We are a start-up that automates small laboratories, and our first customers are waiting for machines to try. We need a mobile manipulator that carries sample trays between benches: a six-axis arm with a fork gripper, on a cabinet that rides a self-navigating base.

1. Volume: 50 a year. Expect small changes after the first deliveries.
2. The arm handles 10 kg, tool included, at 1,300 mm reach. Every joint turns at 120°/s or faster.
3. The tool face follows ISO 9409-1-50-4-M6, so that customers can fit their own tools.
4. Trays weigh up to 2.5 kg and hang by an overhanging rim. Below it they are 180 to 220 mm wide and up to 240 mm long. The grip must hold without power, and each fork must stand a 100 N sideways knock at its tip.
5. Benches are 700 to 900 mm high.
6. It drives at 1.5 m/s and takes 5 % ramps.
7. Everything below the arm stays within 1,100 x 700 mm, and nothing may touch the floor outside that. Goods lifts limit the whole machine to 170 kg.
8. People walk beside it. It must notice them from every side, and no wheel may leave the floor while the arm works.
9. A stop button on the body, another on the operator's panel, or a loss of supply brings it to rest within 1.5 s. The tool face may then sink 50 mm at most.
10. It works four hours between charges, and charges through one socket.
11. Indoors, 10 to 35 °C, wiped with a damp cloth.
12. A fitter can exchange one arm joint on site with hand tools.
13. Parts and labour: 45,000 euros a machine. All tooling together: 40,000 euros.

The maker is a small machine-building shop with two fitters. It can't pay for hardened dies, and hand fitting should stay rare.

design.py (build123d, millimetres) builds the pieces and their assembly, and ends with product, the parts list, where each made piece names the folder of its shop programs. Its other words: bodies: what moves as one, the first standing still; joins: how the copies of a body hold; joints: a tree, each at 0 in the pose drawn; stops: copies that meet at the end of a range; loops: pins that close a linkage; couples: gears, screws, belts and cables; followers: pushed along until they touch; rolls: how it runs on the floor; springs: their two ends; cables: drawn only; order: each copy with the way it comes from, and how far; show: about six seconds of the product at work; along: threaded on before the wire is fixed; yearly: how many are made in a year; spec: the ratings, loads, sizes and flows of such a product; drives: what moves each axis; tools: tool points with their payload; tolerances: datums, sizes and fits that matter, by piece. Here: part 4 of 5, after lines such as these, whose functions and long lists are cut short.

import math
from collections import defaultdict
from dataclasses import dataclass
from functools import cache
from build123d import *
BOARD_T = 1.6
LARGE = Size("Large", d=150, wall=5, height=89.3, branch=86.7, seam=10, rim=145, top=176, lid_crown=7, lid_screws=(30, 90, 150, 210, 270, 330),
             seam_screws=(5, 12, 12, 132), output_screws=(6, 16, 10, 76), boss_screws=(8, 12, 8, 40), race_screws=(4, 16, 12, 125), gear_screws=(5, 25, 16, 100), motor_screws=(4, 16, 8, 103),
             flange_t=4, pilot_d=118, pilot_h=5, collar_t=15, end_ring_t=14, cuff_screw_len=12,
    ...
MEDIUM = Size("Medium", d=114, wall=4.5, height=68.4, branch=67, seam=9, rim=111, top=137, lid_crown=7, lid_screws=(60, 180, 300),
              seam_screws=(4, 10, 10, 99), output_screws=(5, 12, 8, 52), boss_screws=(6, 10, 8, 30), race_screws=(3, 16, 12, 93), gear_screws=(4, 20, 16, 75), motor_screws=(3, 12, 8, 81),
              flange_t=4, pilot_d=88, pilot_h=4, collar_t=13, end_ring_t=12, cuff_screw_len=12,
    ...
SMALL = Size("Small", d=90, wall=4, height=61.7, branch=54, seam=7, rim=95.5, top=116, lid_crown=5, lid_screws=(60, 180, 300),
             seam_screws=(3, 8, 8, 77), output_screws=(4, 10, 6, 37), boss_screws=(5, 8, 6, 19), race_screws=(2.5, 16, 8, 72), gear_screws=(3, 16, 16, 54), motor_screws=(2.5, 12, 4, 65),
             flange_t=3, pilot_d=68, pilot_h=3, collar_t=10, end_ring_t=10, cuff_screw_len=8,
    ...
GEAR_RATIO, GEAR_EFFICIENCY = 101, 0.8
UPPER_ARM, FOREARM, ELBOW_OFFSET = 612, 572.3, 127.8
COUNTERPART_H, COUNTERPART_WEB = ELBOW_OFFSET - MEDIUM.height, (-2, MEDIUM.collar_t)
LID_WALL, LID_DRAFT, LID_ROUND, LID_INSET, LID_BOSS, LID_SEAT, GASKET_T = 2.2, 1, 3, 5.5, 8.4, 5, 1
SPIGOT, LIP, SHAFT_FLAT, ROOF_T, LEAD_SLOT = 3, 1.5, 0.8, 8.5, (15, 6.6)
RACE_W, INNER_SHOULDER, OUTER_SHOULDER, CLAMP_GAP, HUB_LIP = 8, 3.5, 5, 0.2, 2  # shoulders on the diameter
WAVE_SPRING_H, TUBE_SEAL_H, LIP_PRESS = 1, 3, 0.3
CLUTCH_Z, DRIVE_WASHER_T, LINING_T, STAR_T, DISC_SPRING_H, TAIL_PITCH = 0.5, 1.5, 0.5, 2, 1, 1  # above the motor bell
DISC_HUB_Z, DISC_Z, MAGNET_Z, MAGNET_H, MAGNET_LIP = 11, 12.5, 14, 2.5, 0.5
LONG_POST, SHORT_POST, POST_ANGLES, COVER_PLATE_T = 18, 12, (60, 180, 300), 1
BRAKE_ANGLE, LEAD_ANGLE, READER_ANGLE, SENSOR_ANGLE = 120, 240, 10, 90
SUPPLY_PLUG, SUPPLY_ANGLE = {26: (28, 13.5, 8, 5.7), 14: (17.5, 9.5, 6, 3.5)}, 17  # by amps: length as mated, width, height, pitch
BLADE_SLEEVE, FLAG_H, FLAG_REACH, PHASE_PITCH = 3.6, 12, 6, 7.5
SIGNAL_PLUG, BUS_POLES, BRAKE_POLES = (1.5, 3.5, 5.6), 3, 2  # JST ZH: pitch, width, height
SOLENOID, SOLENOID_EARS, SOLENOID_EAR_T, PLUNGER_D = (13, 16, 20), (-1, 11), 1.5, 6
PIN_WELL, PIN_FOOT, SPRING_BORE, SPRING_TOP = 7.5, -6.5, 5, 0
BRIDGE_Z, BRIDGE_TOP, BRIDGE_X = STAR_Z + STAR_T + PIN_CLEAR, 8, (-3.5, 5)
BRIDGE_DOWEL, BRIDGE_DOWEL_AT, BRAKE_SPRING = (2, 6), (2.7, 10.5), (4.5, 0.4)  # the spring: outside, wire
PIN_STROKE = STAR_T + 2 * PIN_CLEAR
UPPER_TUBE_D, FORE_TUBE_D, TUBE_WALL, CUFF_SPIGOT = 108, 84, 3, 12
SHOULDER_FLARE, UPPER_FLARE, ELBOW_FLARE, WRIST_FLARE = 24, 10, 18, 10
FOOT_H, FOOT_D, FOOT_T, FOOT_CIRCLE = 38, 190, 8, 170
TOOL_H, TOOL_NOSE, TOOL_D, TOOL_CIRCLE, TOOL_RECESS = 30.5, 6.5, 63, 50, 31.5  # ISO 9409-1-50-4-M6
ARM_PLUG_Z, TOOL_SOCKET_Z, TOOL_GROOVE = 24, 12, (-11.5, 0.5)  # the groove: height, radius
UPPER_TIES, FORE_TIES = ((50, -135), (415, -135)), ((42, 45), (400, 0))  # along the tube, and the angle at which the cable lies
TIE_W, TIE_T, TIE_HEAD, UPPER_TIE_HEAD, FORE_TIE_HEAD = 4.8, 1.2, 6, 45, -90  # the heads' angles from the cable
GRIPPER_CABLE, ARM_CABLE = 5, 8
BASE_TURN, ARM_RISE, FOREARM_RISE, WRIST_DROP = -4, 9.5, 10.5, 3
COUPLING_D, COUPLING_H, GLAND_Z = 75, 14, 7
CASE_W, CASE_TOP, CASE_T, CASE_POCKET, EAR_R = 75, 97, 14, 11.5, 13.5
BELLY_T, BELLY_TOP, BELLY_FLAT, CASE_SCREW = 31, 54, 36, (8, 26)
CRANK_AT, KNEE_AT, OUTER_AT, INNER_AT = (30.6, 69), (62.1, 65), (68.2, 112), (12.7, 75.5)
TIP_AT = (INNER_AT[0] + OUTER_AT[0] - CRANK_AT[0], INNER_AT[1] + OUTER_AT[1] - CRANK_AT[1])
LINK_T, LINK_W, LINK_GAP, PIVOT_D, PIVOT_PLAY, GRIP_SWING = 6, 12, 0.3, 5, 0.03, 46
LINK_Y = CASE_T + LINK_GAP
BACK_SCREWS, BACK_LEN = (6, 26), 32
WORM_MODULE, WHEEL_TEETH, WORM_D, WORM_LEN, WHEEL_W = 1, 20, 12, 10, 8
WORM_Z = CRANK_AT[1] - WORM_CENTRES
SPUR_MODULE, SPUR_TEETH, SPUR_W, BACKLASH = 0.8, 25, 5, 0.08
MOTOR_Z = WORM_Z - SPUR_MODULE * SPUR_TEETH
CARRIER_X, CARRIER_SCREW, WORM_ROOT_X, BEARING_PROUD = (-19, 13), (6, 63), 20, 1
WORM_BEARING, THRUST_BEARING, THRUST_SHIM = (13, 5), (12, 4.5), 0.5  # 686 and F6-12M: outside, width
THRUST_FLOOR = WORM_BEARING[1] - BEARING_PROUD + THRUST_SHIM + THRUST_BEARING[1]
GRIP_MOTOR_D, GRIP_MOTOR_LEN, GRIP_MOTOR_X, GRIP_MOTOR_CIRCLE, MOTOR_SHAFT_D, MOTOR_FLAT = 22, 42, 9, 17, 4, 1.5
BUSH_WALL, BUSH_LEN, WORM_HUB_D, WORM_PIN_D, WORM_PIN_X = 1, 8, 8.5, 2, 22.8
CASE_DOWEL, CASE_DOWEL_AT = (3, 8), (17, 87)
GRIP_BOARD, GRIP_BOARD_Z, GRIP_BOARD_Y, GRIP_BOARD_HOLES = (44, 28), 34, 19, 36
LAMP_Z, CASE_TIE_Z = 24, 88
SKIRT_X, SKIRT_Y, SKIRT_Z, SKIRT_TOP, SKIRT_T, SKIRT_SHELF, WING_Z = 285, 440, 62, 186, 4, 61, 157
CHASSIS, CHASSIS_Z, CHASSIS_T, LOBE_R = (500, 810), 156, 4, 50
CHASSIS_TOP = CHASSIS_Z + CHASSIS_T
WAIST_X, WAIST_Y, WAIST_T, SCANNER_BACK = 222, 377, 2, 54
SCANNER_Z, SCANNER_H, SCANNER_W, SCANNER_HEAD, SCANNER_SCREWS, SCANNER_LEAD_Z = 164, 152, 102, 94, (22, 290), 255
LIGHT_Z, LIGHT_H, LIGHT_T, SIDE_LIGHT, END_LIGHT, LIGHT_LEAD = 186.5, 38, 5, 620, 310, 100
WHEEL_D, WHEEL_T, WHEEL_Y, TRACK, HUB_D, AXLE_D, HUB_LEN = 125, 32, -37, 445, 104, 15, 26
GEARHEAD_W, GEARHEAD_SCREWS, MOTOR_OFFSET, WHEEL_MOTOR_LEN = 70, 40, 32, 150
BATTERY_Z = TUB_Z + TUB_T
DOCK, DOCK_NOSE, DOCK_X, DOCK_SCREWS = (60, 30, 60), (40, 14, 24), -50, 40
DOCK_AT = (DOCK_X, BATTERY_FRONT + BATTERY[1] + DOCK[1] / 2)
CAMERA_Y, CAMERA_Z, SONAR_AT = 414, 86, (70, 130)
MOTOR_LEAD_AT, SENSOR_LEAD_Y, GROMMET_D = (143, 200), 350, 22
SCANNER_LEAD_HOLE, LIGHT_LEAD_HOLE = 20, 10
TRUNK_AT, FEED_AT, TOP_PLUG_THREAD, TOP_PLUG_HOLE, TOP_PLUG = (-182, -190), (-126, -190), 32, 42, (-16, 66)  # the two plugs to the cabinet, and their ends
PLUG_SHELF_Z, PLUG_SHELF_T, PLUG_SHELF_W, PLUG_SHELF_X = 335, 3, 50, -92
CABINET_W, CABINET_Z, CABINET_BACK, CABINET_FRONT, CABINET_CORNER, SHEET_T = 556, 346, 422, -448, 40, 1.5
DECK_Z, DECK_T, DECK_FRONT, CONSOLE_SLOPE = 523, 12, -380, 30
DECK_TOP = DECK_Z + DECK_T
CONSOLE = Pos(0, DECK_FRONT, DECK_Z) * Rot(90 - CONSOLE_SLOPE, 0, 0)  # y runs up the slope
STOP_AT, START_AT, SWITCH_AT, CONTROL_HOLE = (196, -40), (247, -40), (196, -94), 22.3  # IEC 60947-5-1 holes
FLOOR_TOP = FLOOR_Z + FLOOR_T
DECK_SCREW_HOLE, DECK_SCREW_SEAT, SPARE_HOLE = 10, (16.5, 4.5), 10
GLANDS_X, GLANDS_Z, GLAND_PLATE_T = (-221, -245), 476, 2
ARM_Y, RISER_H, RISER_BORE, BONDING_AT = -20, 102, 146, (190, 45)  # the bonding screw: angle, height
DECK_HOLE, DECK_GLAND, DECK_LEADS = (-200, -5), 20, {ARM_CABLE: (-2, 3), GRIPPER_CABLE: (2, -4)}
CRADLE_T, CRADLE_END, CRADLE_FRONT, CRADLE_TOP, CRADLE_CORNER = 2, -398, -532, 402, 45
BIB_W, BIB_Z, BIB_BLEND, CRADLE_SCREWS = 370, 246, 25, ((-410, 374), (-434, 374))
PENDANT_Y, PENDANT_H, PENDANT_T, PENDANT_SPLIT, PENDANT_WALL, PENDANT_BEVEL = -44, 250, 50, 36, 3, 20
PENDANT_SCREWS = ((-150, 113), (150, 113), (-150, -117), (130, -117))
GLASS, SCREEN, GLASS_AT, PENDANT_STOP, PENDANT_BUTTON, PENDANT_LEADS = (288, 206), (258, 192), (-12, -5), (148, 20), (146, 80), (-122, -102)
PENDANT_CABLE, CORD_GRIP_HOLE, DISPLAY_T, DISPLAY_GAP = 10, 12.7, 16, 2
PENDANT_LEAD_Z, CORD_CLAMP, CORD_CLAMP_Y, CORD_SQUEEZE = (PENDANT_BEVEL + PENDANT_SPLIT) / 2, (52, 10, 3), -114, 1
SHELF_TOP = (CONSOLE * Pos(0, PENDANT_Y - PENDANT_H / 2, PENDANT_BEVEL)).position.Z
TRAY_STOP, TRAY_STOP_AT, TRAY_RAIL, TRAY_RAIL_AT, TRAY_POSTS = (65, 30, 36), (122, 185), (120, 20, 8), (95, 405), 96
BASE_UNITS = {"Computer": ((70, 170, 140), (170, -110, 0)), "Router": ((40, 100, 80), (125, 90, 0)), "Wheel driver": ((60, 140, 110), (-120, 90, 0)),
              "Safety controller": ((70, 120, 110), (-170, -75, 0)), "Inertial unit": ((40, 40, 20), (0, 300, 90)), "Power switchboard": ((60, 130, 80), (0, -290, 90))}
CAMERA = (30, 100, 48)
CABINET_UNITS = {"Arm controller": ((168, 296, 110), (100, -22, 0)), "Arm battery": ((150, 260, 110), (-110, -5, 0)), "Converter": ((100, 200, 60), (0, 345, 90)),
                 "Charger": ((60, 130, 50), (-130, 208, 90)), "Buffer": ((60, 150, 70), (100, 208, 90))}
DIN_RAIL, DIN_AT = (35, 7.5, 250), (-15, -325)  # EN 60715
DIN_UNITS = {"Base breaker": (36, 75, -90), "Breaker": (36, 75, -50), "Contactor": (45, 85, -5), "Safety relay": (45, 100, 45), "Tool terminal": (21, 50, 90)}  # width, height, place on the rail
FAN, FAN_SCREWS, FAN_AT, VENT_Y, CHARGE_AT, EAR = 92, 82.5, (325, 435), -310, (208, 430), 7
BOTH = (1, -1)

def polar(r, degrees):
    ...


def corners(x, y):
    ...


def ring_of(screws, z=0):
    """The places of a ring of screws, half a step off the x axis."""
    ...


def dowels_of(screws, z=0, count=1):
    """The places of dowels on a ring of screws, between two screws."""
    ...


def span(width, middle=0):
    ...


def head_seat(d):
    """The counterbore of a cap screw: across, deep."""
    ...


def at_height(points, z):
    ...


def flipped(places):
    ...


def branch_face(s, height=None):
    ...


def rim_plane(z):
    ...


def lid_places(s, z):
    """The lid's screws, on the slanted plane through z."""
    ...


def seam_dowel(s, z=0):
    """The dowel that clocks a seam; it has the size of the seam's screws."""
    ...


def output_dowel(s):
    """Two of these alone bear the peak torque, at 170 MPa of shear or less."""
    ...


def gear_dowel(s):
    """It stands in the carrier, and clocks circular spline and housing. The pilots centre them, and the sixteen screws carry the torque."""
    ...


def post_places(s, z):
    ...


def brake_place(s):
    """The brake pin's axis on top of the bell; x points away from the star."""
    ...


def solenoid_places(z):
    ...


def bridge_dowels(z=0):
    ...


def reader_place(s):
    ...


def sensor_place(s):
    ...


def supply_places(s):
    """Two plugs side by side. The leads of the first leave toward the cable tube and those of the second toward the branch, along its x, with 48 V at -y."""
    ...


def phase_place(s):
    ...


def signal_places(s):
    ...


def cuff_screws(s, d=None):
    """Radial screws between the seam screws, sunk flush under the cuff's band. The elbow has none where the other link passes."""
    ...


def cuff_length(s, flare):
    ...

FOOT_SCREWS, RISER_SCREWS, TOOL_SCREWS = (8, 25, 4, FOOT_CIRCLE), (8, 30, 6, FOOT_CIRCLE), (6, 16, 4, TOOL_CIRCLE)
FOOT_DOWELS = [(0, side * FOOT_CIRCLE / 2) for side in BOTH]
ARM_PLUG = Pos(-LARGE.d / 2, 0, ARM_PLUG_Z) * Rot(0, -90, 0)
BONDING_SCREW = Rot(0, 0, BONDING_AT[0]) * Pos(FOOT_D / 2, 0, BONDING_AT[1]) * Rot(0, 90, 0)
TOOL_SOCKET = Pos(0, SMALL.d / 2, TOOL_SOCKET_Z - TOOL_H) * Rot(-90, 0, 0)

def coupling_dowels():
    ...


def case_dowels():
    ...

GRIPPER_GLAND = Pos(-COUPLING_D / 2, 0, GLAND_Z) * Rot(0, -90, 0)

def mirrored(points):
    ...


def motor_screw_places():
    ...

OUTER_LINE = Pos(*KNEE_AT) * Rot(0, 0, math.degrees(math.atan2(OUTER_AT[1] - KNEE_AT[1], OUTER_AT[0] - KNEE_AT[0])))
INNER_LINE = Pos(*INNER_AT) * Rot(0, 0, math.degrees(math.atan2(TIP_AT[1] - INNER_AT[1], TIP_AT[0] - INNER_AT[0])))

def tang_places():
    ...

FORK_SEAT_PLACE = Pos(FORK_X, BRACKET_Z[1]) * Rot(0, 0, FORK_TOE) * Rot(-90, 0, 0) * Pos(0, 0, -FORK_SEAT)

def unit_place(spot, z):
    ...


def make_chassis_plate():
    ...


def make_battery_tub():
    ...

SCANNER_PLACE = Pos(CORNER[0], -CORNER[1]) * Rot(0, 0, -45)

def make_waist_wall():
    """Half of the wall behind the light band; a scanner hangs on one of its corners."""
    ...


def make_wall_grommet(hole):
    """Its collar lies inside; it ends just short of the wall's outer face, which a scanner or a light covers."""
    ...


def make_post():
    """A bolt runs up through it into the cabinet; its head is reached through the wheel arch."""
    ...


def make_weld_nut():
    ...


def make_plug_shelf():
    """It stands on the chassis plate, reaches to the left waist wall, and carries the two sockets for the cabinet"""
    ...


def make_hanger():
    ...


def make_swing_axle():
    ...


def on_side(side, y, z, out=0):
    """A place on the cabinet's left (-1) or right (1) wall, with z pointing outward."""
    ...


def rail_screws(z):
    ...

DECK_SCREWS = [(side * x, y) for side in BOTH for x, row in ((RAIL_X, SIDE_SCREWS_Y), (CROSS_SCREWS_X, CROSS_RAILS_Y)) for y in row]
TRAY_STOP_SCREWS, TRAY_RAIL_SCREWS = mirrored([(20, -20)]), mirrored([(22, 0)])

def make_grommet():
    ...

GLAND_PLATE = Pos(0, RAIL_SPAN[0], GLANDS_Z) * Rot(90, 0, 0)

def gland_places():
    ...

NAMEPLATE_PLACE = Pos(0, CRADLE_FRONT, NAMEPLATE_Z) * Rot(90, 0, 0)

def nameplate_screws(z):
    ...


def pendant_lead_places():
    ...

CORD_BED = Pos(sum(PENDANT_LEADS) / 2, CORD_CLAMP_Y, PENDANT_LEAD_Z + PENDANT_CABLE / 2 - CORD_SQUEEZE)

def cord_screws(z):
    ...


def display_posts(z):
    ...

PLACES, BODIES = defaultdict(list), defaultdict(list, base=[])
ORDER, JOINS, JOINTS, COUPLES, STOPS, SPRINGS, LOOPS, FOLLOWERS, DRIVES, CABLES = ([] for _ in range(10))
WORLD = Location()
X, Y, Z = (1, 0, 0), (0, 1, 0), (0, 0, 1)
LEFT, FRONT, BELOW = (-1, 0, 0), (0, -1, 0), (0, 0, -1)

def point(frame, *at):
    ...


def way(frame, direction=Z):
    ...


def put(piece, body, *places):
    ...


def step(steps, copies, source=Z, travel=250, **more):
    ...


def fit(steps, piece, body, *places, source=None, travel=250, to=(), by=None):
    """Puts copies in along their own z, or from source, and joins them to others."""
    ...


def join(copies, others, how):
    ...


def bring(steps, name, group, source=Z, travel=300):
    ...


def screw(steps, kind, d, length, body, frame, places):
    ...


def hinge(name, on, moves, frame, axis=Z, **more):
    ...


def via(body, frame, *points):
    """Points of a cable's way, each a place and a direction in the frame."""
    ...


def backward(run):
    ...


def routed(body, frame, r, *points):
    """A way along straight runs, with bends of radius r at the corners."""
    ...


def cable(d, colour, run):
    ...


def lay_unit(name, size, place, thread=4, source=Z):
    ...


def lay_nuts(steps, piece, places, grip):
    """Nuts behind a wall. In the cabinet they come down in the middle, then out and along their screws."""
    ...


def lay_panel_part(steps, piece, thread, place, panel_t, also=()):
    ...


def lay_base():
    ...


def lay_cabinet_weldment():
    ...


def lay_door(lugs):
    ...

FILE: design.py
def lay_cabinet():
    lay_door(lay_cabinet_weldment())
    for place in reversed(gland_places()):
        step(ORDER, put("Cable gland", "base", GLAND_PLATE * place), path=[[0, -10, 0], [90, 0, 0], [0, 100, 0], [0, 0, 200]])
        lay_nuts(ORDER, "Gland nut", [GLAND_PLATE * place], GLAND_PLATE_T)
    lay_panel_part(ORDER, "Console stop", 22, CONSOLE * Pos(*STOP_AT), SHEET_T)
    lay_panel_part(ORDER, "Console button", 22, CONSOLE * Pos(*START_AT), SHEET_T, also=["Start cap"])
    lay_panel_part(ORDER, "Console switch", 22, CONSOLE * Pos(*SWITCH_AT), SHEET_T, also=["Switch cap"])
    lay_panel_part(ORDER, "Charge socket", 22, on_side(1, *CHARGE_AT), SHEET_T)
    fit(ORDER, "Fan", "base", on_side(1, *FAN_AT, -SHEET_T), source=Z)
    fan_screws = [on_side(1, *FAN_AT) * Pos(*p) for p in corners(FAN_SCREWS / 2, FAN_SCREWS / 2)]
    screw(ORDER, "Button", 4, 35, "base", WORLD, fan_screws)
    lay_nuts(ORDER, "Nut", fan_screws, SHEET_T + 25)
    group = []
    band = fit(group, "Cradle", "base", WORLD)
    fit(group, "Cradle shelf", "base", Pos(0, 0, SHELF_TOP - CRADLE_T), to=band, by="weld")
    fit(group, "Clinch nut M3", "base", *flipped(NAMEPLATE_PLACE * place for place in nameplate_screws(-CRADLE_T)), travel=20, to=band, by="press")
    fit(group, "Nameplate", "base", NAMEPLATE_PLACE)
    screw(group, "Button", 3, 5, "base", NAMEPLATE_PLACE, nameplate_screws(SHEET_T))
    bring(ORDER, "cradle", group, FRONT)
    ends = [on_side(side, *p, CRADLE_T) for side in BOTH for p in CRADLE_SCREWS]
    screw(ORDER, "Button", 4, 12, "base", WORLD, ends)
    lay_nuts(ORDER, "Nut", ends, CRADLE_T + SHEET_T)
    for name, (size, spot) in CABINET_UNITS.items():
        lay_unit(name, size, unit_place(spot, FLOOR_TOP))
    rail = fit(ORDER, "Din rail", "base", Pos(*DIN_AT, FLOOR_TOP))
    screw(ORDER, "Button", 4, 6, "base", WORLD, rail_screws(FLOOR_TOP + 1))
    for name, size in DIN_UNITS.items():
        fit(ORDER, name, "base", Pos(DIN_AT[0] + size[2], DIN_AT[1], FLOOR_TOP + DIN_RAIL[1]), to=rail, by="snap")
    group, deck = [], Pos(0, 0, DECK_TOP)
    fit(group, "Deck", "base", Pos(0, 0, DECK_Z))
    riser = fit(group, "Riser", "base", Pos(0, ARM_Y, DECK_TOP))
    screw(group, "Cap", *RISER_SCREWS[:2], "base", Pos(0, ARM_Y, DECK_Z), flipped(ring_of(RISER_SCREWS)))
    fit(group, "Dowel 8x16", "base", *(MOUNT * p for p in at_height(FOOT_DOWELS, -10)), to=riser, by="press")
    screw(group, "Button", 5, 8, "base", Pos(0, ARM_Y, DECK_TOP), [BONDING_SCREW])
    fit(group, "Deck gland", "base", Pos(*DECK_HOLE, DECK_Z), source=BELOW)
    fit(group, "Tray stop", "base", deck * Pos(*TRAY_STOP_AT))
    screw(group, "Cap", 5, 12, "base", deck * Pos(*TRAY_STOP_AT), at_height(TRAY_STOP_SCREWS, 3))
    bar = fit(group, "Tray rail", "base", deck * Pos(*TRAY_RAIL_AT))
    fit(group, "Tray post", "base", *(deck * Pos(*TRAY_RAIL_AT) * Pos(x, 0, TRAY_RAIL[2]) for x in span(TRAY_POSTS)), to=bar, by="press")
    screw(group, "Cap", 5, 16, "base", deck * Pos(*TRAY_RAIL_AT), at_height(TRAY_RAIL_SCREWS, TRAY_RAIL[2]))
    bring(ORDER, "deck", group)
    screw(ORDER, "Button", 8, 25, "base", deck, at_height(DECK_SCREWS, -DECK_SCREW_SEAT[1]))


PENDANT = CONSOLE * Pos(0, PENDANT_Y)


def lay_pendant():
    group, back, face = [], way(PENDANT, BELOW), PENDANT * Pos(0, 0, PENDANT_T)
    fit(group, "Pendant front", "base", PENDANT)
    lay_panel_part(group, "Pendant stop", 16, face * Pos(*PENDANT_STOP) * Rot(0, 0, 30), PENDANT_WALL)
    lay_panel_part(group, "Pendant button", 16, face * Pos(*PENDANT_BUTTON) * Rot(0, 0, 30), PENDANT_WALL, also=["Power cap"])
    step(group, put("Display", "base", face * Pos(*GLASS_AT)) + put("Screen", "base", face * Pos(*GLASS_AT)), back)
    tub = []
    shell = fit(tub, "Pendant back", "base", PENDANT)
    fit(tub, "Display pad", "base", *(PENDANT * p for p in display_posts(PENDANT_T - DISPLAY_T - DISPLAY_GAP)), to=shell, by="glue")  # self-adhesive
    fit(tub, "Cord grip", "base", *(PENDANT * p for p in pendant_lead_places()), travel=20, to=shell, by="press")
    fit(tub, "Cord clamp", "base", PENDANT * CORD_BED)
    fit(tub, "Tapping screw", "base", *(PENDANT * CORD_BED * p for p in cord_screws(CORD_CLAMP[2])))
    bring(group, "pendant back", tub, back)
    fit(group, "Tapping screw", "base", *(PENDANT * p for p in flipped(at_height(PENDANT_SCREWS, PENDANT_SPLIT - 5))))
    bring(ORDER, "pendant", group, Z)
    join(shell, ["Console-1", "Cradle shelf-1"], "rests")


# ---------------------------------------------------------------- arm: each module's frame, and its output flange's
MOUNT = Pos(0, ARM_Y, DECK_TOP + RISER_H)
OUT_1 = MOUNT * Pos(0, 0, FOOT_H)
J1 = OUT_1 * Rot(0, 0, 90 + BASE_TURN)
OUT_2 = J1 * branch_face(LARGE)
J2 = OUT_2 * Rot(0, 0, 90 + ARM_RISE)
J3 = J2 * Pos(UPPER_ARM, 0, LARGE.height - MEDIUM.height) * Rot(0, 0, 180)
OUT_3 = J3 * Rot(0, 0, -ARM_RISE - FOREARM_RISE)
COUNTERPART = OUT_3 * Rot(180, 0, 0)
J4 = COUNTERPART * Pos(FOREARM, 0, COUNTERPART_H - SMALL.height) * Rot(0, 0, 180)
OUT_4 = J4 * Rot(0, 0, 180 - FOREARM_RISE - WRIST_DROP)
J5 = OUT_4 * branch_face(SMALL).inverse()
OUT_5 = J5 * Rot(0, 0, 90)
J6 = OUT_5 * branch_face(SMALL).inverse()
OUT_6 = J6 * Rot(0, 0, 180)
TOOL = OUT_6 * Pos(0, 0, -TOOL_H) * Rot(180, 0, 0)
UPPER, FORE = J2 * branch_face(LARGE), COUNTERPART * branch_face(MEDIUM, COUNTERPART_H)
RATINGS = {LARGE: {"peak": 330, "speed": 120}, MEDIUM: {"peak": 150, "speed": 180}, SMALL: {"peak": 56, "speed": 180}}  # N m, degrees a second
ELBOW_LIMIT = 163  # the module turns 360 each way like the others, but beyond this the wrist meets the shoulder


def lay_lid(steps, s, body, frame):
    fit(steps, f"{s.name} lid gasket", body, frame * rim_plane(s.rim).location, source=way(frame))
    fit(steps, f"{s.name} lid", body, frame)
    screw(steps, "Cap", 3, 16, body, frame, lid_places(s, s.rim + LID_SEAT))


def close_module(steps, s, body, frame):
    """Plate and lid go on once the leads to both neighbours are plugged in."""
    level = frame * Pos(0, 0, s.board_z + BOARD_T + SHORT_POST)
    fit(steps, f"{s.name} cover plate", body, level)
    screw(steps, "Button", 3, 5, body, level, post_places(s, COVER_PLATE_T))
    lay_lid(steps, s, body, frame)


def lay_dowels(steps, size, body, places, depth, into):
    return fit(steps, "Dowel {}x{}".format(*size), body, *(place * Pos(0, 0, -depth) for place in places), travel=30, to=into, by="press")


def lay_seam_dowel(steps, s, body, face, into):
    lay_dowels(steps, s.seam_screws, body, [face * place for place in seam_dowel(s)], s.seam_screws[1] - s.flange_t, [into])


def lay_clutch(steps, s, rotor, roof):
    """The nut is set to the slip torque with thread locker; the keyed washer keeps the star's drag off it."""
    z = CLUTCH_Z
    for piece, t in (("drive washer", DRIVE_WASHER_T), ("brake lining", LINING_T), ("brake star", STAR_T), ("brake lining", LINING_T), ("drive washer", DRIVE_WASHER_T),
                     ("disc spring", DISC_SPRING_H), ("brake nut", 0)):
        fit(steps, f"{s.name} {piece}", rotor, roof * Pos(0, 0, z))
        z += t


def lay_brake(steps, name, case, seat, bell):
    """The solenoid holds the pin down while the arm is powered; without current the spring lifts it into the star. The motor eases the star off the pin before each release."""
    top, armature = seat * Pos(0, 0, BRIDGE_TOP), f"{name} plunger"
    lay_dowels(steps, BRIDGE_DOWEL, case, [seat * place for place in bridge_dowels()], BRIDGE_DOWEL[1] / 2, bell)
    spring = fit(steps, "Brake spring", case, seat * Pos(0, 0, -PIN_WELL))
    pin = fit(steps, "Brake pin", name, seat)
    bridge = fit(steps, "Brake bridge", case, seat)
    solenoid = step(steps, put("Brake solenoid", case, top) + put("Brake plunger", armature, top), way(seat))
    screw(steps, "Cap", 3, 16, case, top, solenoid_places(SOLENOID_EAR_T))
    for body, at in ((armature, point(top, 0, 0, SOLENOID[2] / 2)), (name, point(seat, 0, 0, PIN_FOOT / 2))):
        JOINTS.append({"name": body, "type": "slide", "on": case, "moves": body, "at": at, "axis": way(seat), "range": [0, PIN_STROKE]})
    FOLLOWERS.append({"joint": name, "between": pin + solenoid[1:], "toward": 1})
    STOPS.extend([*({"joint": armature, "at": at, "between": solenoid[::-1]} for at in (0, PIN_STROKE)), {"joint": name, "at": PIN_STROKE, "between": pin + bridge}])
    SPRINGS.append({"copy": spring[0], "from": [case, point(seat, 0, 0, -PIN_WELL)], "to": [name, point(seat, 0, 0, SPRING_TOP)]})


def sink_screws(steps, screws, body, frame, z):
    screw(steps, "Cap", *screws[:2], body, frame, ring_of(screws, z - head_seat(screws[0])[1]))


def lay_output(steps, s, name, frame, output, case, driven):
    """The flange, and on it the hub with its bearing and the cable tube."""
    own, down, group = lambda piece: f"{s.name} {piece}", way(frame, BELOW), []
    flange = fit(steps, own("output flange"), driven, output)
    screw(steps, "Seam", *s.seam_screws[:2], driven, output, ring_of(s.seam_screws, s.flange_t))
    lay_dowels(steps, output_dowel(s), driven, [output * p for p in dowels_of(s.output_screws, count=2)], output_dowel(s)[1] / 2, flange)
    hub = fit(group, own("output hub"), driven, output)
    tube = fit(group, own("cable tube"), driven, output, source=down, to=hub, by="press")
    step(group, put(own("output inner ring"), driven, output * Pos(0, 0, s.race_z)) + put(own("output outer ring"), case, frame * Pos(0, 0, s.race_z)), down)
    carrier = fit(group, own("race carrier"), case, frame)
    fit(group, own("race clamp"), case, frame * Pos(0, 0, s.clamp_z), source=down)
    screw(group, "Cap", *s.race_screws[:2], case, frame, ring_of(s.race_screws, s.ledge_z))
    lay_dowels(group, gear_dowel(s), case, [frame * p for p in dowels_of(s.gear_screws, s.spline_z)], s.gear_screws[0], carrier)
    bring(steps, f"{name} output bearing", group, way(frame))
    sink_screws(steps, s.output_screws, driven, output, s.hub_floor)
    return tube


def lay_module(steps, s, name, frame, output, case, driven, neighbour):
    """One joint, built up from its output flange on the neighbour. The housing moves with case, the flange with driven."""
    rotor, up, down, roof = f"{name} rotor", way(frame), way(frame, BELOW), frame * Pos(0, 0, s.bell_top)
    own = lambda piece: f"{s.name} {piece}"
    lay_seam_dowel(steps, s, driven, output, neighbour)
    tube = lay_output(steps, s, name, frame, output, case, driven)
    flexspline = fit(steps, own("flexspline"), driven, output)
    screw(steps, "Cap", *s.boss_screws[:2], driven, output, ring_of(s.boss_screws, s.hub_t + s.boss[1]))
    fit(steps, own("circular spline"), case, frame)
    wave = step(steps, put(own("wave generator"), rotor, frame) + put(own("tube seal"), rotor, frame * Pos(0, 0, s.wave_z - TUBE_SEAL_H)), up)[:1]
    fit(steps, own("seam band"), driven, output)
    fit(steps, own("slide ring"), driven, output * Pos(0, 0, s.flange_t))
    fit(steps, own("housing"), case, frame)
    sink_screws(steps, s.gear_screws, case, frame, s.plate_z)
    plate = fit(steps, own("bearing plate"), case, frame)
    fit(steps, own("shaft seal"), case, frame * Pos(0, 0, s.seal_z), to=plate, by="press")
    fit(steps, own("wave spring"), case, frame * Pos(0, 0, s.front_z - WAVE_SPRING_H))

    spindle, bell = [], []
    shaft = fit(spindle, own("rotor shaft"), rotor, frame)
    magnets = fit(spindle, own("rotor"), rotor, frame, to=shaft, by="glue")
    for z, source in ((s.front_z, down), (s.rear_z, up)):
        inner = put(own("bearing inner"), rotor, frame * Pos(0, 0, z))
        step(spindle, inner + put(own("bearing outer"), case, frame * Pos(0, 0, z)), source)
        join(inner, shaft, "press")
    bring(steps, f"{name} spindle", spindle, up)
    join(wave, shaft, "glue")  # retaining compound; the flat carries the torque
    can = fit(bell, own("motor bell"), case, frame)
    stator = fit(bell, own("stator"), case, frame, source=down, to=can, by="glue")
    bring(steps, f"{name} stator", bell, up)
    screw(steps, "Cap", *s.motor_screws[:2], case, frame, ring_of(s.motor_screws, s.bell_z + s.bell_t))

    lay_clutch(steps, s, rotor, roof)
    fit(steps, own("encoder disc"), rotor, roof, to=shaft, by="glue")  # both hubs: low-strength retaining compound, so that a puller draws them off whole
    fit(steps, own("magnet ring"), driven, roof * Pos(0, 0, MAGNET_Z), to=tube, by="glue")
    lay_brake(steps, f"{name} brake", case, frame * brake_place(s), can)

    electrics, level = [], frame * Pos(0, 0, s.board_z)
    fit(steps, f"Standoff M3x{LONG_POST}", case, *(roof * p for p in post_places(s, 0)))
    board = fit(electrics, own("drive board"), case, level)
    fit(electrics, "Encoder reader", case, level * reader_place(s), source=down, to=board, by="solder")
    fit(electrics, "Angle sensor", case, level * sensor_place(s), source=down, to=board, by="solder")
    for piece, places in ((f"Supply plug {s.plug_amps} A", supply_places(s)), (f"Motor plug {s.blade}", [phase_place(s)]), ("Signal plug", signal_places(s)[:2]), ("Brake plug", signal_places(s)[2:])):
        fit(electrics, piece, case, *(level * Pos(0, 0, BOARD_T) * place for place in places), source=up, to=board, by="solder")
    bring(steps, f"{name} board", electrics, up)
    fit(steps, f"Standoff M3x{SHORT_POST}", case, *(level * p for p in post_places(s, BOARD_T)))

    hinge(rotor, case, rotor, frame * Pos(0, 0, s.front_z + s.bearing_w / 2))
    COUPLES.append({"follows": rotor, "drive": name, "ratio": GEAR_RATIO if s is LARGE else -GEAR_RATIO, "between": wave + flexspline, "unit": True})
    DRIVES.append({"joint": name, "by": stator + magnets, "rated": int(s.torque * GEAR_RATIO * GEAR_EFFICIENCY), **RATINGS[s], "brake": True})
    lay_module_leads(s, frame, case)


def lay_module_leads(s, frame, case):
    top, bend = s.board_z + BOARD_T, 3 * s.lead_d + 0.1
    under, over, edge = s.bell_top + 10, top + FLAG_H - BLADE_SLEEVE / 2, s.board_r + bend
    for side, colour in ((1, "yellow"), (0, "green"), (-1, "blue")):
        y = 3 * side
        cable(s.lead_d, colour, routed(case, frame * Rot(0, 0, LEAD_ANGLE), bend, (s.lead_r, y, s.rear_z - LIP), (s.lead_r, y, under), (edge, y, under), (edge, side * PHASE_PITCH, over), (s.board_r, side * PHASE_PITCH, over)))
    for side, colour in zip(BOTH, ("red", "black")):
        coil, plug = point(brake_place(s), 3 + side, -6, BRIDGE_TOP + SOLENOID[2]), point(signal_places(s)[2], 0.75 * side, 0, top + SIGNAL_PLUG[2])
        cable(0.8, colour, routed(case, frame, 2.5, *above(coil, coil[2] + 3.5 + side / 2), *above(plug, coil[2] + 3.5 + side / 2)[::-1]))


def lay_end_ring(steps, s, body, face, housing):
    lay_seam_dowel(steps, s, body, face, housing)
    fit(steps, f"{s.name} end ring", body, face)
    screw(steps, "Cap", *s.seam_screws[:2], body, face, ring_of(s.seam_screws, s.flange_t))


def lay_tube(name, body, tube, ends):
    """A tube with its two cuffs, TIG welded and dressed flush."""
    group, (_, s, face, flare) = [], ends[0]
    pipe = fit(group, tube, body, face * Pos(0, 0, cuff_length(s, flare)))
    for piece, _, end, _ in ends:
        fit(group, piece, body, end, source=way(end, BELOW), to=pipe, by="weld")
    bring(ORDER, name, group, way(face))


def close_cuff(s, body, face):
    screw(ORDER, "Sunk", s.seam_screws[0], s.cuff_screw_len, body, face, cuff_screws(s))
    step(ORDER, put(f"{s.name} cuff band", body, face * Pos(0, 0, 0.5)), in_place="opened")  # stretched over the screws

def lay_arm():
    fit(ORDER, "Foot", "base", MOUNT)
    screw(ORDER, "Cap", *FOOT_SCREWS[:2], "base", MOUNT, ring_of(FOOT_SCREWS, FOOT_T))
    socket = fit(ORDER, "Arm connector", "base", MOUNT * ARM_PLUG)
    fit(ORDER, "Arm plug", "base", MOUNT * ARM_PLUG * Pos(0, 0, 100), to=socket, by="press")  # plug and socket are drawn mated as one, and this is the plug's boot
    lay_module(ORDER, LARGE, "base turn", J1, OUT_1, "turret", "base", "Foot-1")
    lay_module(ORDER, LARGE, "shoulder", J2, OUT_2, "upper arm", "turret", "Large housing-1")
    close_module(ORDER, LARGE, "turret", J1)
    lay_end_ring(ORDER, LARGE, "upper arm", UPPER, "Large housing-2")
    elbow, wrist, upper_end, fore_end = [], [], J3 * branch_face(MEDIUM), J4 * branch_face(SMALL)
    lay_tube("upper tube", "upper arm", "Upper tube", [("Shoulder cuff", LARGE, UPPER, SHOULDER_FLARE), ("Upper cuff", MEDIUM, upper_end, UPPER_FLARE)])
    close_cuff(LARGE, "upper arm", UPPER)

    fit(elbow, "Elbow counterpart", "forearm", COUNTERPART)
    lay_module(elbow, MEDIUM, "elbow", J3, OUT_3, "upper arm", "forearm", "Elbow counterpart-1")
    lay_end_ring(elbow, MEDIUM, "upper arm", upper_end, "Medium housing-1")
    lay_end_ring(elbow, MEDIUM, "forearm", FORE, "Elbow counterpart-1")
    bring(ORDER, "elbow", elbow, way(UPPER))
    close_cuff(MEDIUM, "upper arm", upper_end)
    close_module(ORDER, LARGE, "upper arm", J2)
    lay_tube("forearm tube", "forearm", "Forearm tube", [("Elbow cuff", MEDIUM, FORE, ELBOW_FLARE), ("Wrist cuff", SMALL, fore_end, WRIST_FLARE)])
    close_cuff(MEDIUM, "forearm", FORE)

    fit(wrist, "Tool flange", "hand", TOOL)
    fit(wrist, "Tool socket", "hand", TOOL * TOOL_SOCKET)
    lay_module(wrist, SMALL, "wrist 3", J6, OUT_6, "wrist link 2", "hand", "Tool flange-1")
    lay_module(wrist, SMALL, "wrist 2", J5, OUT_5, "wrist link 1", "wrist link 2", "Small housing-1")
    close_module(wrist, SMALL, "wrist link 2", J6)
    lay_module(wrist, SMALL, "wrist 1", J4, OUT_4, "forearm", "wrist link 1", "Small housing-2")
    close_module(wrist, SMALL, "wrist link 1", J5)
    lay_end_ring(wrist, SMALL, "forearm", fore_end, "Small housing-3")
    bring(ORDER, "wrist", wrist, way(FORE))
    close_cuff(SMALL, "forearm", fore_end)
    close_module(ORDER, MEDIUM, "upper arm", J3)
    lay_lid(ORDER, MEDIUM, "forearm", COUNTERPART * Pos(0, 0, COUNTERPART_H - MEDIUM.height))
    close_module(ORDER, SMALL, "forearm", J4)
    for piece, body, tube, face, row in (("Upper tie", "upper arm", "Upper tube-1", UPPER, UPPER_TIES), ("Forearm tie", "forearm", "Forearm tube-1", FORE, FORE_TIES)):
        join(step(ORDER, put(piece, body, *(face * Pos(0, 0, z) * Rot(0, 0, angle) for z, angle in row)), in_place="tied"), [tube], "tie")

    straight, full = ARM_RISE + FOREARM_RISE - 180, [-360, 360]
    for name, on, moves, s, frame, reach in (("base turn", "base", "turret", LARGE, J1, full), ("shoulder", "turret", "upper arm", LARGE, J2, full),
                                             ("elbow", "upper arm", "forearm", MEDIUM, J3, [straight - ELBOW_LIMIT, straight + ELBOW_LIMIT]), ("wrist 1", "forearm", "wrist link 1", SMALL, J4, full),
                                             ("wrist 2", "wrist link 1", "wrist link 2", SMALL, J5, full), ("wrist 3", "wrist link 2", "hand", SMALL, J6, full)):
        hinge(name, on, moves, frame * Pos(0, 0, s.race_z + RACE_W / 2), range=reach)


# ---------------------------------------------------------------- gripper
FINGER_PLANES = {"right": TOOL * Rot(90, 0, 0), "left": TOOL * Rot(0, 0, 180) * Rot(90, 0, 0)}


def along_fingers(x, z, side=1):
    """A place on an axis across the gripper: z points to that side, x along the tool axis."""
    return TOOL * Location(Plane((x, 0, z), Z, (side, 0, 0)))


def lay_gripper_drive():
    group, (left, right), plane = [], CARRIER_X, FINGER_PLANES["right"]
    fit(group, "Drive carrier", "hand", plane)
    rings = []
    for x, side in ((right, 1), (left, -1)):
        floor = along_fingers(x - THRUST_FLOOR * side, WORM_Z, side)
        step(group, put("Thrust seat", "hand", floor) + put("Thrust race", "worm shaft", floor * Pos(0, 0, 1.5)), way(floor))
        fit(group, "Thrust shim", "worm shaft", floor * Pos(0, 0, THRUST_BEARING[1]))
        place = floor * Pos(0, 0, THRUST_BEARING[1] + THRUST_SHIM)
        rings += step(group, put("Worm bearing inner", "worm shaft", place) + put("Worm bearing outer", "hand", place), way(place))[:1]
    shaft = fit(group, "Worm shaft", "worm shaft", along_fingers(0, WORM_Z), to=rings, by="press")
    face = plane * Pos(GRIP_MOTOR_X, MOTOR_Z) * Rot(0, 90, 0)
    motor = step(group, put("Gripper motor", "hand", face) + put("Gripper motor shaft", "gripper motor", along_fingers(GRIP_MOTOR_X, MOTOR_Z)), way(face, BELOW))
    screw(group, "Sunk", 3, 8, "hand", plane, motor_screw_places())
    pinion = fit(group, "Pinion", "gripper motor", along_fingers(WORM_ROOT_X - SPUR_W, MOTOR_Z), to=motor[1:], by="glue")  # retaining compound; the flat carries the torque
    gear = fit(group, "Spur gear", "worm shaft", along_fingers(WORM_ROOT_X - SPUR_W, WORM_Z), to=shaft, by="press")
    for side, piece in zip(BOTH, ("Right worm", "Left worm")):
        screw_gear = fit(group, piece, "worm shaft", along_fingers(side * CRANK_AT[0], WORM_Z, side))
        fit(group, "Worm pin", "worm shaft", TOOL * Pos(side * WORM_PIN_X, 0, WORM_Z - 4), to=shaft + screw_gear, by="press")
    hinge("worm shaft", "hand", "worm shaft", along_fingers(right - 2.5, WORM_Z))
    hinge("grip", "hand", "gripper motor", face, range=[0, GRIP_SWING * WHEEL_TEETH])
    COUPLES.extend([{"follows": "worm shaft", "drive": "grip", "ratio": -1, "between": gear + pinion},
                    {"follows": "right crank", "drive": "worm shaft", "ratio": -1 / WHEEL_TEETH, "between": ["Right worm wheel-1", "Right worm-1"]},
                    {"follows": "left crank", "drive": "worm shaft", "ratio": -1 / WHEEL_TEETH, "between": ["Left worm wheel-1", "Left worm-1"]}])
    DRIVES.append({"joint": "grip", "by": motor, "rated": 0.8, "peak": 1.2, "speed": 1600})  # at the board's 2 A each crank gets 3.5 N m, and after the bushes' friction each fork presses with 50 to 70 N; the worms lock themselves, and without power one M6 screw frees a fork
    return group


def lay_case_bushes(steps, plane, half):
    for piece, at in (("Crank bush", CRANK_AT), ("Pivot bush", INNER_AT)):
        fit(steps, piece, "hand", *(plane * place for place in at_height(mirrored([at]), CASE_T - BUSH_LEN)), to=half, by="press")


def lay_gripper():
    fit(ORDER, "Dowel 6x12", "hand", TOOL * Pos(TOOL_CIRCLE / 2, 0, -6), to=["Tool flange-1"], by="press")
    coupling = fit(ORDER, "Coupling", "hand", TOOL)
    screw(ORDER, "Cap", *TOOL_SCREWS[:2], "hand", TOOL, ring_of(TOOL_SCREWS, COUPLING_H - 7))
    lay_dowels(ORDER, CASE_DOWEL, "hand", [TOOL * place for place in coupling_dowels()], CASE_DOWEL[1] / 2, coupling)
    fit(ORDER, "Cable sleeve", "hand", TOOL * GRIPPER_GLAND, travel=30)
    group, (front, rear) = [], FINGER_PLANES.values()
    half = fit(group, "Rear case", "hand", rear)
    lay_case_bushes(group, rear, half)
    lay_dowels(group, CASE_DOWEL, "hand", [rear * place for place in case_dowels()], CASE_DOWEL[1] / 2, half)
    board = front * Pos(0, GRIP_BOARD_Z, -GRIP_BOARD_Y)
    fit(group, "Gripper board", "hand", board)
    screw(group, "Cap", 3, 6, "hand", board, at_height(mirrored([(GRIP_BOARD_HOLES / 2, 0)]), BOARD_T))
    for name, plane in FINGER_PLANES.items():
        axle = []
        shaft = fit(axle, "Crank shaft", f"{name} crank", plane * Pos(*CRANK_AT))
        fit(axle, f"{name.title()} worm wheel", f"{name} crank", plane * Pos(*CRANK_AT), to=shaft, by="glue")  # retaining compound; the square carries the torque
        bring(group, f"{name} crank shaft", axle, way(front), 60)
    group.append({"group": "gripper drive", "steps": lay_gripper_drive()})
    step(group, ["@gripper drive"], path=[[2.5 * v for v in way(TOOL, BELOW)], [60 * v for v in way(front)]])  # in beside the wheels, then up into their throats
    lid = []
    lay_case_bushes(lid, front, fit(lid, "Front case", "hand", front))
    bring(group, "front case", lid, way(front))
    fit(group, "Gripper lamp", "hand", front * Pos(0, LAMP_Z, BELLY_T))
    screw(group, "Sunk", 3, 20, "hand", front, [Pos(0, CASE_TIE_Z, CASE_T)])
    for name, plane in FINGER_PLANES.items():
        screw(group, "Sunk", 3, 8, "hand", plane, at_height(mirrored([CARRIER_SCREW]), CASE_T))
    for name, plane in FINGER_PLANES.items():
        lay_finger(group, name, plane)
    bring(ORDER, "gripper", group, way(TOOL))
    screw(ORDER, "Cap", 4, 50, "hand", TOOL, at_height(corners(*CASE_SCREW), BELLY_TOP))


def lay_finger(group, name, plane):
    crank, inner, tip, far = f"{name} crank", f"{name} inner link", f"{name} fingertip", -LINK_Y - LINK_T
    outward, end = way(plane, X), []
    knuckle = fit(end, "Fingertip", tip, plane)
    fit(end, "Pivot bush", tip, *(plane * Pos(*at) * turn * Pos(0, 0, CASE_T - BUSH_LEN) for at in (TIP_AT, OUTER_AT) for turn in (WORLD, Rot(180, 0, 0))), to=knuckle, by="press")
    fit(end, "Fork bracket", tip, plane, source=outward)
    screw(end, "Sunk", 4, 12, tip, plane, tang_places())
    fit(end, "Fork", tip, plane * FORK_SEAT_PLACE)
    screw(end, "Cap", 6, 20, tip, plane * FORK_SEAT_PLACE, [Pos(0, 0, -8) * Rot(180, 0, 0)])
    outer = fit(group, "Outer link", crank, plane * Pos(0, 0, far), source=way(plane, BELOW))
    links = fit(group, "Inner link", inner, plane * INNER_LINE * Pos(0, 0, far), source=way(plane, BELOW))
    pins = fit(group, "Dowel 5x40", inner, *(plane * Pos(*p, -20) for p in (INNER_AT, TIP_AT)))
    pin = fit(group, "Dowel 5x40", crank, plane * Pos(*OUTER_AT, -20))
    fit(group, "Finger back", crank, plane * OUTER_LINE)
    bring(group, f"{name} fork", end, way(plane))
    join(fit(group, "Outer link", crank, plane * Pos(0, 0, LINK_Y)) + outer, pin, "press")
    join(fit(group, "Inner link", inner, plane * INNER_LINE * Pos(0, 0, LINK_Y)) + links, pins, "press")
    screw(group, "Button", 4, 12, crank, plane * OUTER_LINE, [turn * Pos(x, 0, -far) for turn in (WORLD, Rot(180, 0, 0)) for x in BACK_SCREWS])
    hinge(crank, "hand", crank, plane * Pos(*CRANK_AT))
    hinge(inner, "hand", inner, plane * Pos(*INNER_AT))
    hinge(tip, crank, tip, plane * Pos(*OUTER_AT))
    LOOPS.append({"between": [tip, inner], "at": point(plane, *TIP_AT, 0), "axis": way(plane)})


# ---------------------------------------------------------------- wiring
def from_the_board(s, y, outward):
    """Where a lead starts: 48 V for y < 0, 0 V for y > 0, the bus pair for 0."""
    top = s.board_z + BOARD_T
    if y:
        length, _, high, pitch = SUPPLY_PLUG[s.plug_amps]
        return [point(supply_places(s)[outward], length, math.copysign(pitch / 2, y), top + high / 2)]
    return above(point(signal_places(s)[outward], 0, 0, top + SIGNAL_PLUG[2]), top + SIGNAL_PLUG[2] + 5)


def down_the_tube(s, frame, output, case, driven, y):
    """From a board, under the cover plate and down through the cable tube."""
    start, mouth = from_the_board(s, y, False), polar(y, SUPPLY_ANGLE - 90)
    return routed(case, frame, 7.6 if y else 4.9, *start, (*mouth, start[-1][2]), (*mouth, s.bell_top)) + via(driven, output, ((0, y, -s.pilot_h - 3), BELOW))


def out_of_the_branch(s, frame, case, y, side):
    """From a board, down beside the motor and out along the branch."""
    start, edge = from_the_board(s, y, True), s.board_r + 4
    across = start[-1][1] if y else 0
    run = routed(case, frame, 7.6 if y else 4.9, *start, (edge, across, start[-1][2]), (edge, y, s.height), (edge + 8, y, s.height))
    return run + via(case, frame, ((s.branch + 80, 0, s.height + 2 * y), X)) * (side < 0)


def lay_arm_wiring():
    j1, j2, j3 = (LARGE, J1, OUT_1, "turret", "base"), (LARGE, J2, OUT_2, "upper arm", "turret"), (MEDIUM, J3, OUT_3, "upper arm", "forearm")
    j4, j5, j6 = (SMALL, J4, OUT_4, "forearm", "wrist link 1"), (SMALL, J5, OUT_5, "wrist link 1", "wrist link 2"), (SMALL, J6, OUT_6, "wrist link 2", "hand")
    for y, colour in ((-2.4, "red"), (0, "white"), (2.4, "black")):  # 48 V, the bus pair, 0 V
        branch = lambda j, side=1: out_of_the_branch(j[0], j[1], j[3], y, side)
        runs = (down_the_tube(*j1, y) + routed("base", MOUNT, 7.6, (0, y, 28), (0, y, 14), (-30, y, ARM_PLUG_Z), (10 - LARGE.d / 2, y, ARM_PLUG_Z)),
                down_the_tube(*j2, y) + backward(branch(j1)),
                branch(j2) + backward(branch(j3, -1)),
                down_the_tube(*j3, y) + routed("forearm", COUNTERPART, 30, (0, -y, 20), (0, -y, COUNTERPART_H), (80, -y, COUNTERPART_H)) + backward(branch(j4)),
                down_the_tube(*j4, y) + backward(branch(j5)),
                down_the_tube(*j5, y) + backward(branch(j6)))
        for k, run in enumerate(runs):
            cable((LARGE if k < 3 else MEDIUM).lead_d if y else 1.6, colour, run)
    level = TOOL_SOCKET_Z - TOOL_H
    cable(1.6, "black", down_the_tube(*j6, 0) + via("hand", TOOL, ((0, 6, level), Y), ((0, SMALL.d / 2 - 9, level), Y)))


def under_tie(d, tie, lift=0):
    """The cable's way under a tie, toward the base. With a lift it then climbs so far, over the cuff's flare."""
    (z, angle), r = tie, (d + GRIPPER_CABLE) / 2
    climb = [((*polar(r + 8, angle), z - 15), (*polar(1.7, angle), -1)), ((*polar(r + lift, angle), z - 32), (*polar(0.3, angle), -1))]
    return [((*polar(r, angle), z + TIE_W + 4), BELOW), ((*polar(r, angle), z - 1), BELOW), *climb * bool(lift)]


def through_deck(d, *points):
    x, y = (a + b for a, b in zip(DECK_HOLE, DECK_LEADS[d]))
    return routed("base", WORLD, 3 * d, (x, y, DECK_TOP + 2), (x, y, points[0][2]), *points)


def lay_gripper_cable():
    fore = FORE_TUBE_D / 2 + GRIPPER_CABLE
    cable(GRIPPER_CABLE, "black", via("hand", TOOL, ((-14, 0, GLAND_Z), LEFT), ((-78, 0, GLAND_Z), LEFT))
          + via("wrist link 1", TOOL, ((-112, 30, -35), (0, 0.5, -1)), ((-60, 62, -110), (0.8, 0, -1)), ((-16, 30, -182), (-0.2, -0.6, -1)), ((-72, -10, -217), (-1, -0.4, 0)))
          + via("forearm", TOOL, ((-150, -35, -165), (-0.5, -0.4, 1)))
          + via("forearm", FORE, *under_tie(FORE_TUBE_D, FORE_TIES[1]), ((fore - 10, -62, 260), (0, -0.3, -1)), ((fore - 10, -58, 200), (0, 0.4, -1)), ((fore, 0, 110), (0, 0.7, -1)),
                *under_tie(FORE_TUBE_D, FORE_TIES[0], 22), ((56, 78, -40), (0, 0.1, -1)))
          + via("upper arm", J3, ((-66, 0, 24), (0, 1, 0.3)), ((20, 118, 60), X), ((72, 78, 98), (0.7, -1, 0.5)))
          + via("upper arm", UPPER, *under_tie(UPPER_TUBE_D, UPPER_TIES[1]), *under_tie(UPPER_TUBE_D, UPPER_TIES[0], 26), ((-96, -52, -24), (-0.5, 0.2, -1)), ((-102, -62, -100), (0.2, -1, -0.7)))
          + via("turret", MOUNT, ((62, 200, 24), FRONT))
          + via("base", MOUNT, ((86, 10, 28), FRONT), ((72, -78, -12), (-0.6, -0.6, -0.7)), ((-40, -118, -88), (-1, 0, -0.3)), ((-150, -70, -88), (-1, 0.8, 0.1)), ((-182, -3, -78), (-1, 0.8, 0)))
          + through_deck(GRIPPER_CABLE, *above(socket_on("Tool terminal", 15), 482)[::-1]))
    cable(ARM_CABLE, "#d8d4c0", via("base", MOUNT, ((-LARGE.d / 2 - 142, 0, ARM_PLUG_Z), LEFT), ((-243, 4, -6), (0, 0.1, -1)))
          + through_deck(ARM_CABLE, (-36, 0, 476), (-6, 0, 440), (16, 0, 440)))
    board = GRIP_BOARD_Y - BOARD_T
    cable(1.6, "black", routed("hand", TOOL, 4.8, (-14, 0, GLAND_Z), (0, 0, GLAND_Z), (0, 0, 20.5), (0, 10, 20.5), (0, board, 23)))
    cable(1.6, "blue", routed("hand", TOOL, 5, (-15, 11, MOTOR_Z + 2), (-15, board, MOTOR_Z + 9)))
    cable(1, "white", routed("hand", TOOL, 3, (0, 11 - BELLY_T, LAMP_Z), (0, -15, LAMP_Z), (4, -10, 20), (4, 10, 20), (4, board, 23)))


def socket_on(name, along=0):
    table, floor = (BASE_UNITS, CHASSIS_TOP) if name in BASE_UNITS else (CABINET_UNITS, FLOOR_TOP)
    if name in DIN_UNITS:
        return DIN_AT[0] + DIN_UNITS[name][2], DIN_AT[1] + along, FLOOR_TOP + DIN_RAIL[1] + DIN_UNITS[name][1]
    size, spot = table[name]
    return tuple(point(unit_place(spot, floor), 0, along, size[2]))


def overhead(d, colour, z, start, *rest):
    """A lead that rises from one socket, runs level at z, and drops into another."""
    cable(d, colour, routed("base", WORLD, 3 * d + 0.5, start, *((*p[:2], z) for p in (start, *rest)), rest[-1]))


def lead(d, colour, *points):
    cable(d, colour, routed("base", WORLD, 3 * d + 0.5, *points))


def above(at, z):
    return at, (*at[:2], z)


def pole(plug, angle, end, z):
    """From a pole of one of the two plugs to the level z: end 0 is the socket's, under the shelf, and 1 the plug's, in the cabinet."""
    x, y = polar(5, angle)
    return above((plug[0] + x, plug[1] + y, PLUG_SHELF_Z + TOP_PLUG[end]), z)


def lay_base_wiring():
    plus, minus = ((DOCK_AT[0] - side * 4.3, DOCK_AT[1], BATTERY_Z + DOCK[2]) for side in BOTH)
    lead(8, "red", *above(plus, 290), (-70, -60, 290), (-120, -130, 290), *pole(FEED_AT, 90, 0, 290)[::-1])
    lead(8, "red", *pole(FEED_AT, -90, 0, 268), (-110, -255, 268), *above(socket_on("Power switchboard"), 268)[::-1])
    overhead(8, "black", 305, minus, socket_on("Power switchboard", -32))
    lead(6, "yellow", *above(socket_on("Safety controller", -34), 296), *pole(TRUNK_AT, 90, 0, 296)[::-1])
    lead(5, "grey", *above(socket_on("Computer", -45), 322), (0, -145, 322), (-60, -145, 280), (-145, -145, 280), *pole(TRUNK_AT, 0, 0, 280)[::-1])
    lead(6, "blue", *pole(TRUNK_AT, -90, 0, 284), (-130, -236, 284), *above(socket_on("Power switchboard", 27), 284)[::-1])
    lead(3, "white", *pole(TRUNK_AT, 180, 0, 258), (-130, -236, 258), *above(socket_on("Power switchboard", -42), 258)[::-1])
    overhead(6, "black", 302, socket_on("Power switchboard", 42), socket_on("Wheel driver", -40))
    overhead(6, "red", 309, socket_on("Power switchboard", 50), socket_on("Wheel driver", -50))
    overhead(4, "red", 318, socket_on("Power switchboard", -50), (110, -220), socket_on("Computer", -70))
    overhead(4, "yellow", 288, socket_on("Power switchboard", 35), (-75, -140), socket_on("Safety controller", -45))
    overhead(4, "grey", 318, socket_on("Computer", 70), socket_on("Router"))
    overhead(3, "grey", 326, socket_on("Computer", 50), (100, 260), socket_on("Inertial unit"))
    overhead(3, "grey", 314, socket_on("Computer", 30), socket_on("Wheel driver", -25))
    overhead(3, "grey", 320, socket_on("Computer", -10), socket_on("Safety controller", 0))
    overhead(3, "yellow", 285, socket_on("Safety controller", 45), socket_on("Wheel driver", -58))
    level = LIGHT_Z + LIGHT_H / 2
    for side, name in zip(BOTH, ("right", "left")):
        x, y = side * MOTOR_LEAD_AT[0], MOTOR_LEAD_AT[1]
        cable(8, "orange", routed("base", WORLD, 25, *above(socket_on("Wheel driver", 30 - 12 * side), 305), (x, y, 305), (x, y, CHASSIS_Z - 5))
              + via(f"{name} swing", WORLD, ((x, WHEEL_Y + GEARHEAD_W / 2 + WHEEL_MOTOR_LEN, WHEEL_D / 2 + MOTOR_OFFSET + 10), FRONT)))
        corner = Rot(0, 0, 90 - 90 * side) * SCANNER_PLACE
        back, inside = (point(corner, -SCANNER_BACK - depth, 0, SCANNER_LEAD_Z) for depth in (0, 50))
        lead(5, "yellow", *above(socket_on("Safety controller", -22 * side), 330), (side * 110, -side * 220, 330), (*inside[:2], 330), inside, back)
        lead(2, "white", *above(socket_on("Power switchboard", -20 * side), 280), (side * 120, -250, 280), (side * 120, side * (LIGHT_LEAD * 2 + 30), 280), (side * 190, side * LIGHT_LEAD * 2, level), (side * WAIST_X, side * LIGHT_LEAD * 2, level))
        lead(2, "white", *above(socket_on("Power switchboard", -12 * side), 276), (side * LIGHT_LEAD, -side * 340, 276), (side * LIGHT_LEAD, -side * 340, level), (side * LIGHT_LEAD, -side * WAIST_Y, level))
    for k, end in enumerate([(0, CAMERA_Y - CAMERA[0] / 2, CAMERA_Z), *((side * SONAR_AT[0], SKIRT_Y - 30, SONAR_AT[1]) for side in BOTH)]):
        x = (0, 5, -5)[k]
        lead(3, "grey", *above(socket_on("Computer", 5 + 6 * k), 334), (x, SENSOR_LEAD_Y, 334), (x, SENSOR_LEAD_Y, end[2]), (end[0], end[1] - 20, end[2]), end)


def lay_cabinet_wiring():
    lead(8, "red", *pole(FEED_AT, 90, 1, 484), *above(socket_on("Base breaker", -15), 484)[::-1])
    lead(8, "red", *pole(FEED_AT, -90, 1, 474), *above(socket_on("Base breaker", 15), 474)[::-1])
    lead(6, "yellow", *pole(TRUNK_AT, 90, 1, 485), (-130, -160, 485), *above(socket_on("Safety relay", 15), 485)[::-1])
    lead(5, "grey", *pole(TRUNK_AT, 0, 1, 420), (-140, -155, 420), (-30, -155, 420), (-10, -130, 420), (16, -130, 420))
    overhead(6, "red", 488, socket_on("Arm battery", -100), (-60, -160), socket_on("Breaker", -15))
    overhead(6, "red", 476, socket_on("Breaker", 15), (-20, -225), (-20, 280), socket_on("Converter", 40))
    overhead(6, "red", 456, socket_on("Converter", -30), socket_on("Buffer", 35))
    overhead(6, "red", 478, socket_on("Buffer", 50), (-10, 140), (-10, -200), socket_on("Contactor", 15))
    overhead(6, "red", 488, socket_on("Contactor", -15), (100, -340), socket_on("Arm controller", -138))
    overhead(4, "red", 486, socket_on("Buffer", 20), socket_on("Arm controller", 120))  # logic, ahead of the contactor
    overhead(3, "white", 480, socket_on("Buffer", -45), socket_on("Arm controller", 108))  # supply lost
    overhead(6, "black", 486, socket_on("Arm battery", 110), socket_on("Converter", 60))
    overhead(6, "black", 456, socket_on("Converter", -55), socket_on("Buffer", -25))
    overhead(6, "black", 486, socket_on("Buffer", -10), socket_on("Arm controller", 132))
    overhead(3, "yellow", 474, socket_on("Safety relay", 7), socket_on("Contactor"))  # delayed contacts
    overhead(3, "red", 476, socket_on("Arm controller", -122), socket_on("Safety relay", 21))  # the gripper's 24 V, through two instant contacts
    overhead(3, "red", 472, socket_on("Safety relay", -19), socket_on("Tool terminal", -15))
    overhead(4, "grey", 478, socket_on("Arm controller", -114), socket_on("Tool terminal"))  # its 0 V and bus
    lead(8, "blue", point(on_side(1, *CHARGE_AT, -28)), *above(socket_on("Charger", -50), CHARGE_AT[1])[::-1])
    overhead(6, "blue", 484, socket_on("Charger", 24), socket_on("Arm battery", 90))
    lead(6, "blue", *above(socket_on("Charger", -24), 432), (-22, CHARGE_AT[0], 432), (-22, -218, 432), (-140, -218, 432), *pole(TRUNK_AT, -90, 1, 432)[::-1])
    overhead(3, "yellow", 484, socket_on("Safety relay", 0), socket_on("Arm controller", -130))  # the relay's 24 V, and two instant contacts to the stop input
    for k, colour in enumerate(("red", "black")):
        lead(2, colour, *above(socket_on("Converter", -88 + 20 * k), FAN_AT[1] + 8 * k), *((x, FAN_AT[0], FAN_AT[1] + 8 * k) for x in (200, CABINET_W / 2 - SHEET_T - 25)))
    for k, at in enumerate((STOP_AT, START_AT)):
        lead(3, "yellow", point(CONSOLE, *at, -35), point(CONSOLE, *at, -60), *above(socket_on("Safety relay", -6 - 6 * k), 480)[::-1])
    poles = [[point(CONSOLE, SWITCH_AT[0] + 4 * side, SWITCH_AT[1], depth) for depth in (-35, -70)] for side in BOTH]
    level = poles[0][1][2]
    lead(3, "white", *poles[0], (200, 250, level), (200, 275, 450), *above(socket_on("Converter", -10), 450)[::-1])
    lead(3, "white", *poles[1], (170, -226, level), (-80, -226, level), (-130, -226, 418), (-180, -226, 418), *pole(TRUNK_AT, 180, 1, 418)[::-1])
    for k, place in enumerate(pendant_lead_places()):  # the pendant's supply and stop circuit, and its video signal
        x, y, z = GLANDS_X[k], -304 + 14 * k, 462 - 14 * k
        cable(PENDANT_CABLE, "black", routed("base", WORLD, 31, (40 + 30 * k, -170, z), (40 + 30 * k, -235, z), (-110, -235, z), (-165, y, GLANDS_Z), (x, y, GLANDS_Z), (x, -373, GLANDS_Z))
              + via("base", WORLD, ((x - 10 + 3 * k, -412, GLANDS_Z + 2), (-0.45 + 0.15 * k, -1, 0)), ((-250 - 15 * k, -462 - 10 * k, 448), (-0.2 + 0.2 * k, -0.6, -1)))
              + routed("base", PENDANT * place, 31, (-120 - 32 * k, 0, 0), (-120 - 32 * k, 0, 32 + 11 * k), (0, 0, 32 + 11 * k), (0, 0, -20)))


def lay_pendant_wiring():
    supply, picture = (point(place, 0, 0, -20) for place in pendant_lead_places())
    for start in (supply, picture):
        cable(3, "grey", routed("base", PENDANT, 9.5, start, (start[0], -78, 20), (start[0], -78, PENDANT_T - DISPLAY_T)))
    for at in (PENDANT_STOP, PENDANT_BUTTON):
        cable(2.5, "yellow", routed("base", PENDANT, 8, supply, (-112, -82, 12), (60, -20, 12), (*at, 12), (*at, PENDANT_T - 25.5)))


for lay in (lay_base, lay_cabinet, lay_arm, lay_gripper, lay_pendant, lay_arm_wiring, lay_gripper_cable, lay_base_wiring, lay_cabinet_wiring, lay_pendant_wiring):
    lay()


def copies(piece, shape):
    return [place * shape for place in PLACES[piece]]


if __name__ == "__main__":
    assembly = Compound(children=[
        *copies("Chassis plate", make_chassis_plate()),  # Chassis plate
        *copies("Battery tub", make_battery_tub()),  # Battery tub
        *copies("Swing axle", make_swing_axle()),  # Swing axle
        *copies("Hanger", make_hanger()),  # Hanger
        *copies("Weld nut", make_weld_nut()),  # Weld nut
        *copies("Post", make_post()),  # Post
        *copies("Waist wall", make_waist_wall()),  # Waist wall
        *copies("Plug shelf", make_plug_shelf()),  # Plug shelf
        *copies("Grommet", make_grommet()),  # Grommet
        *copies("Scanner grommet", make_wall_grommet(SCANNER_LEAD_HOLE)),  # Scanner grommet
        *copies("Light grommet", make_wall_grommet(LIGHT_LEAD_HOLE)),  # Light grommet
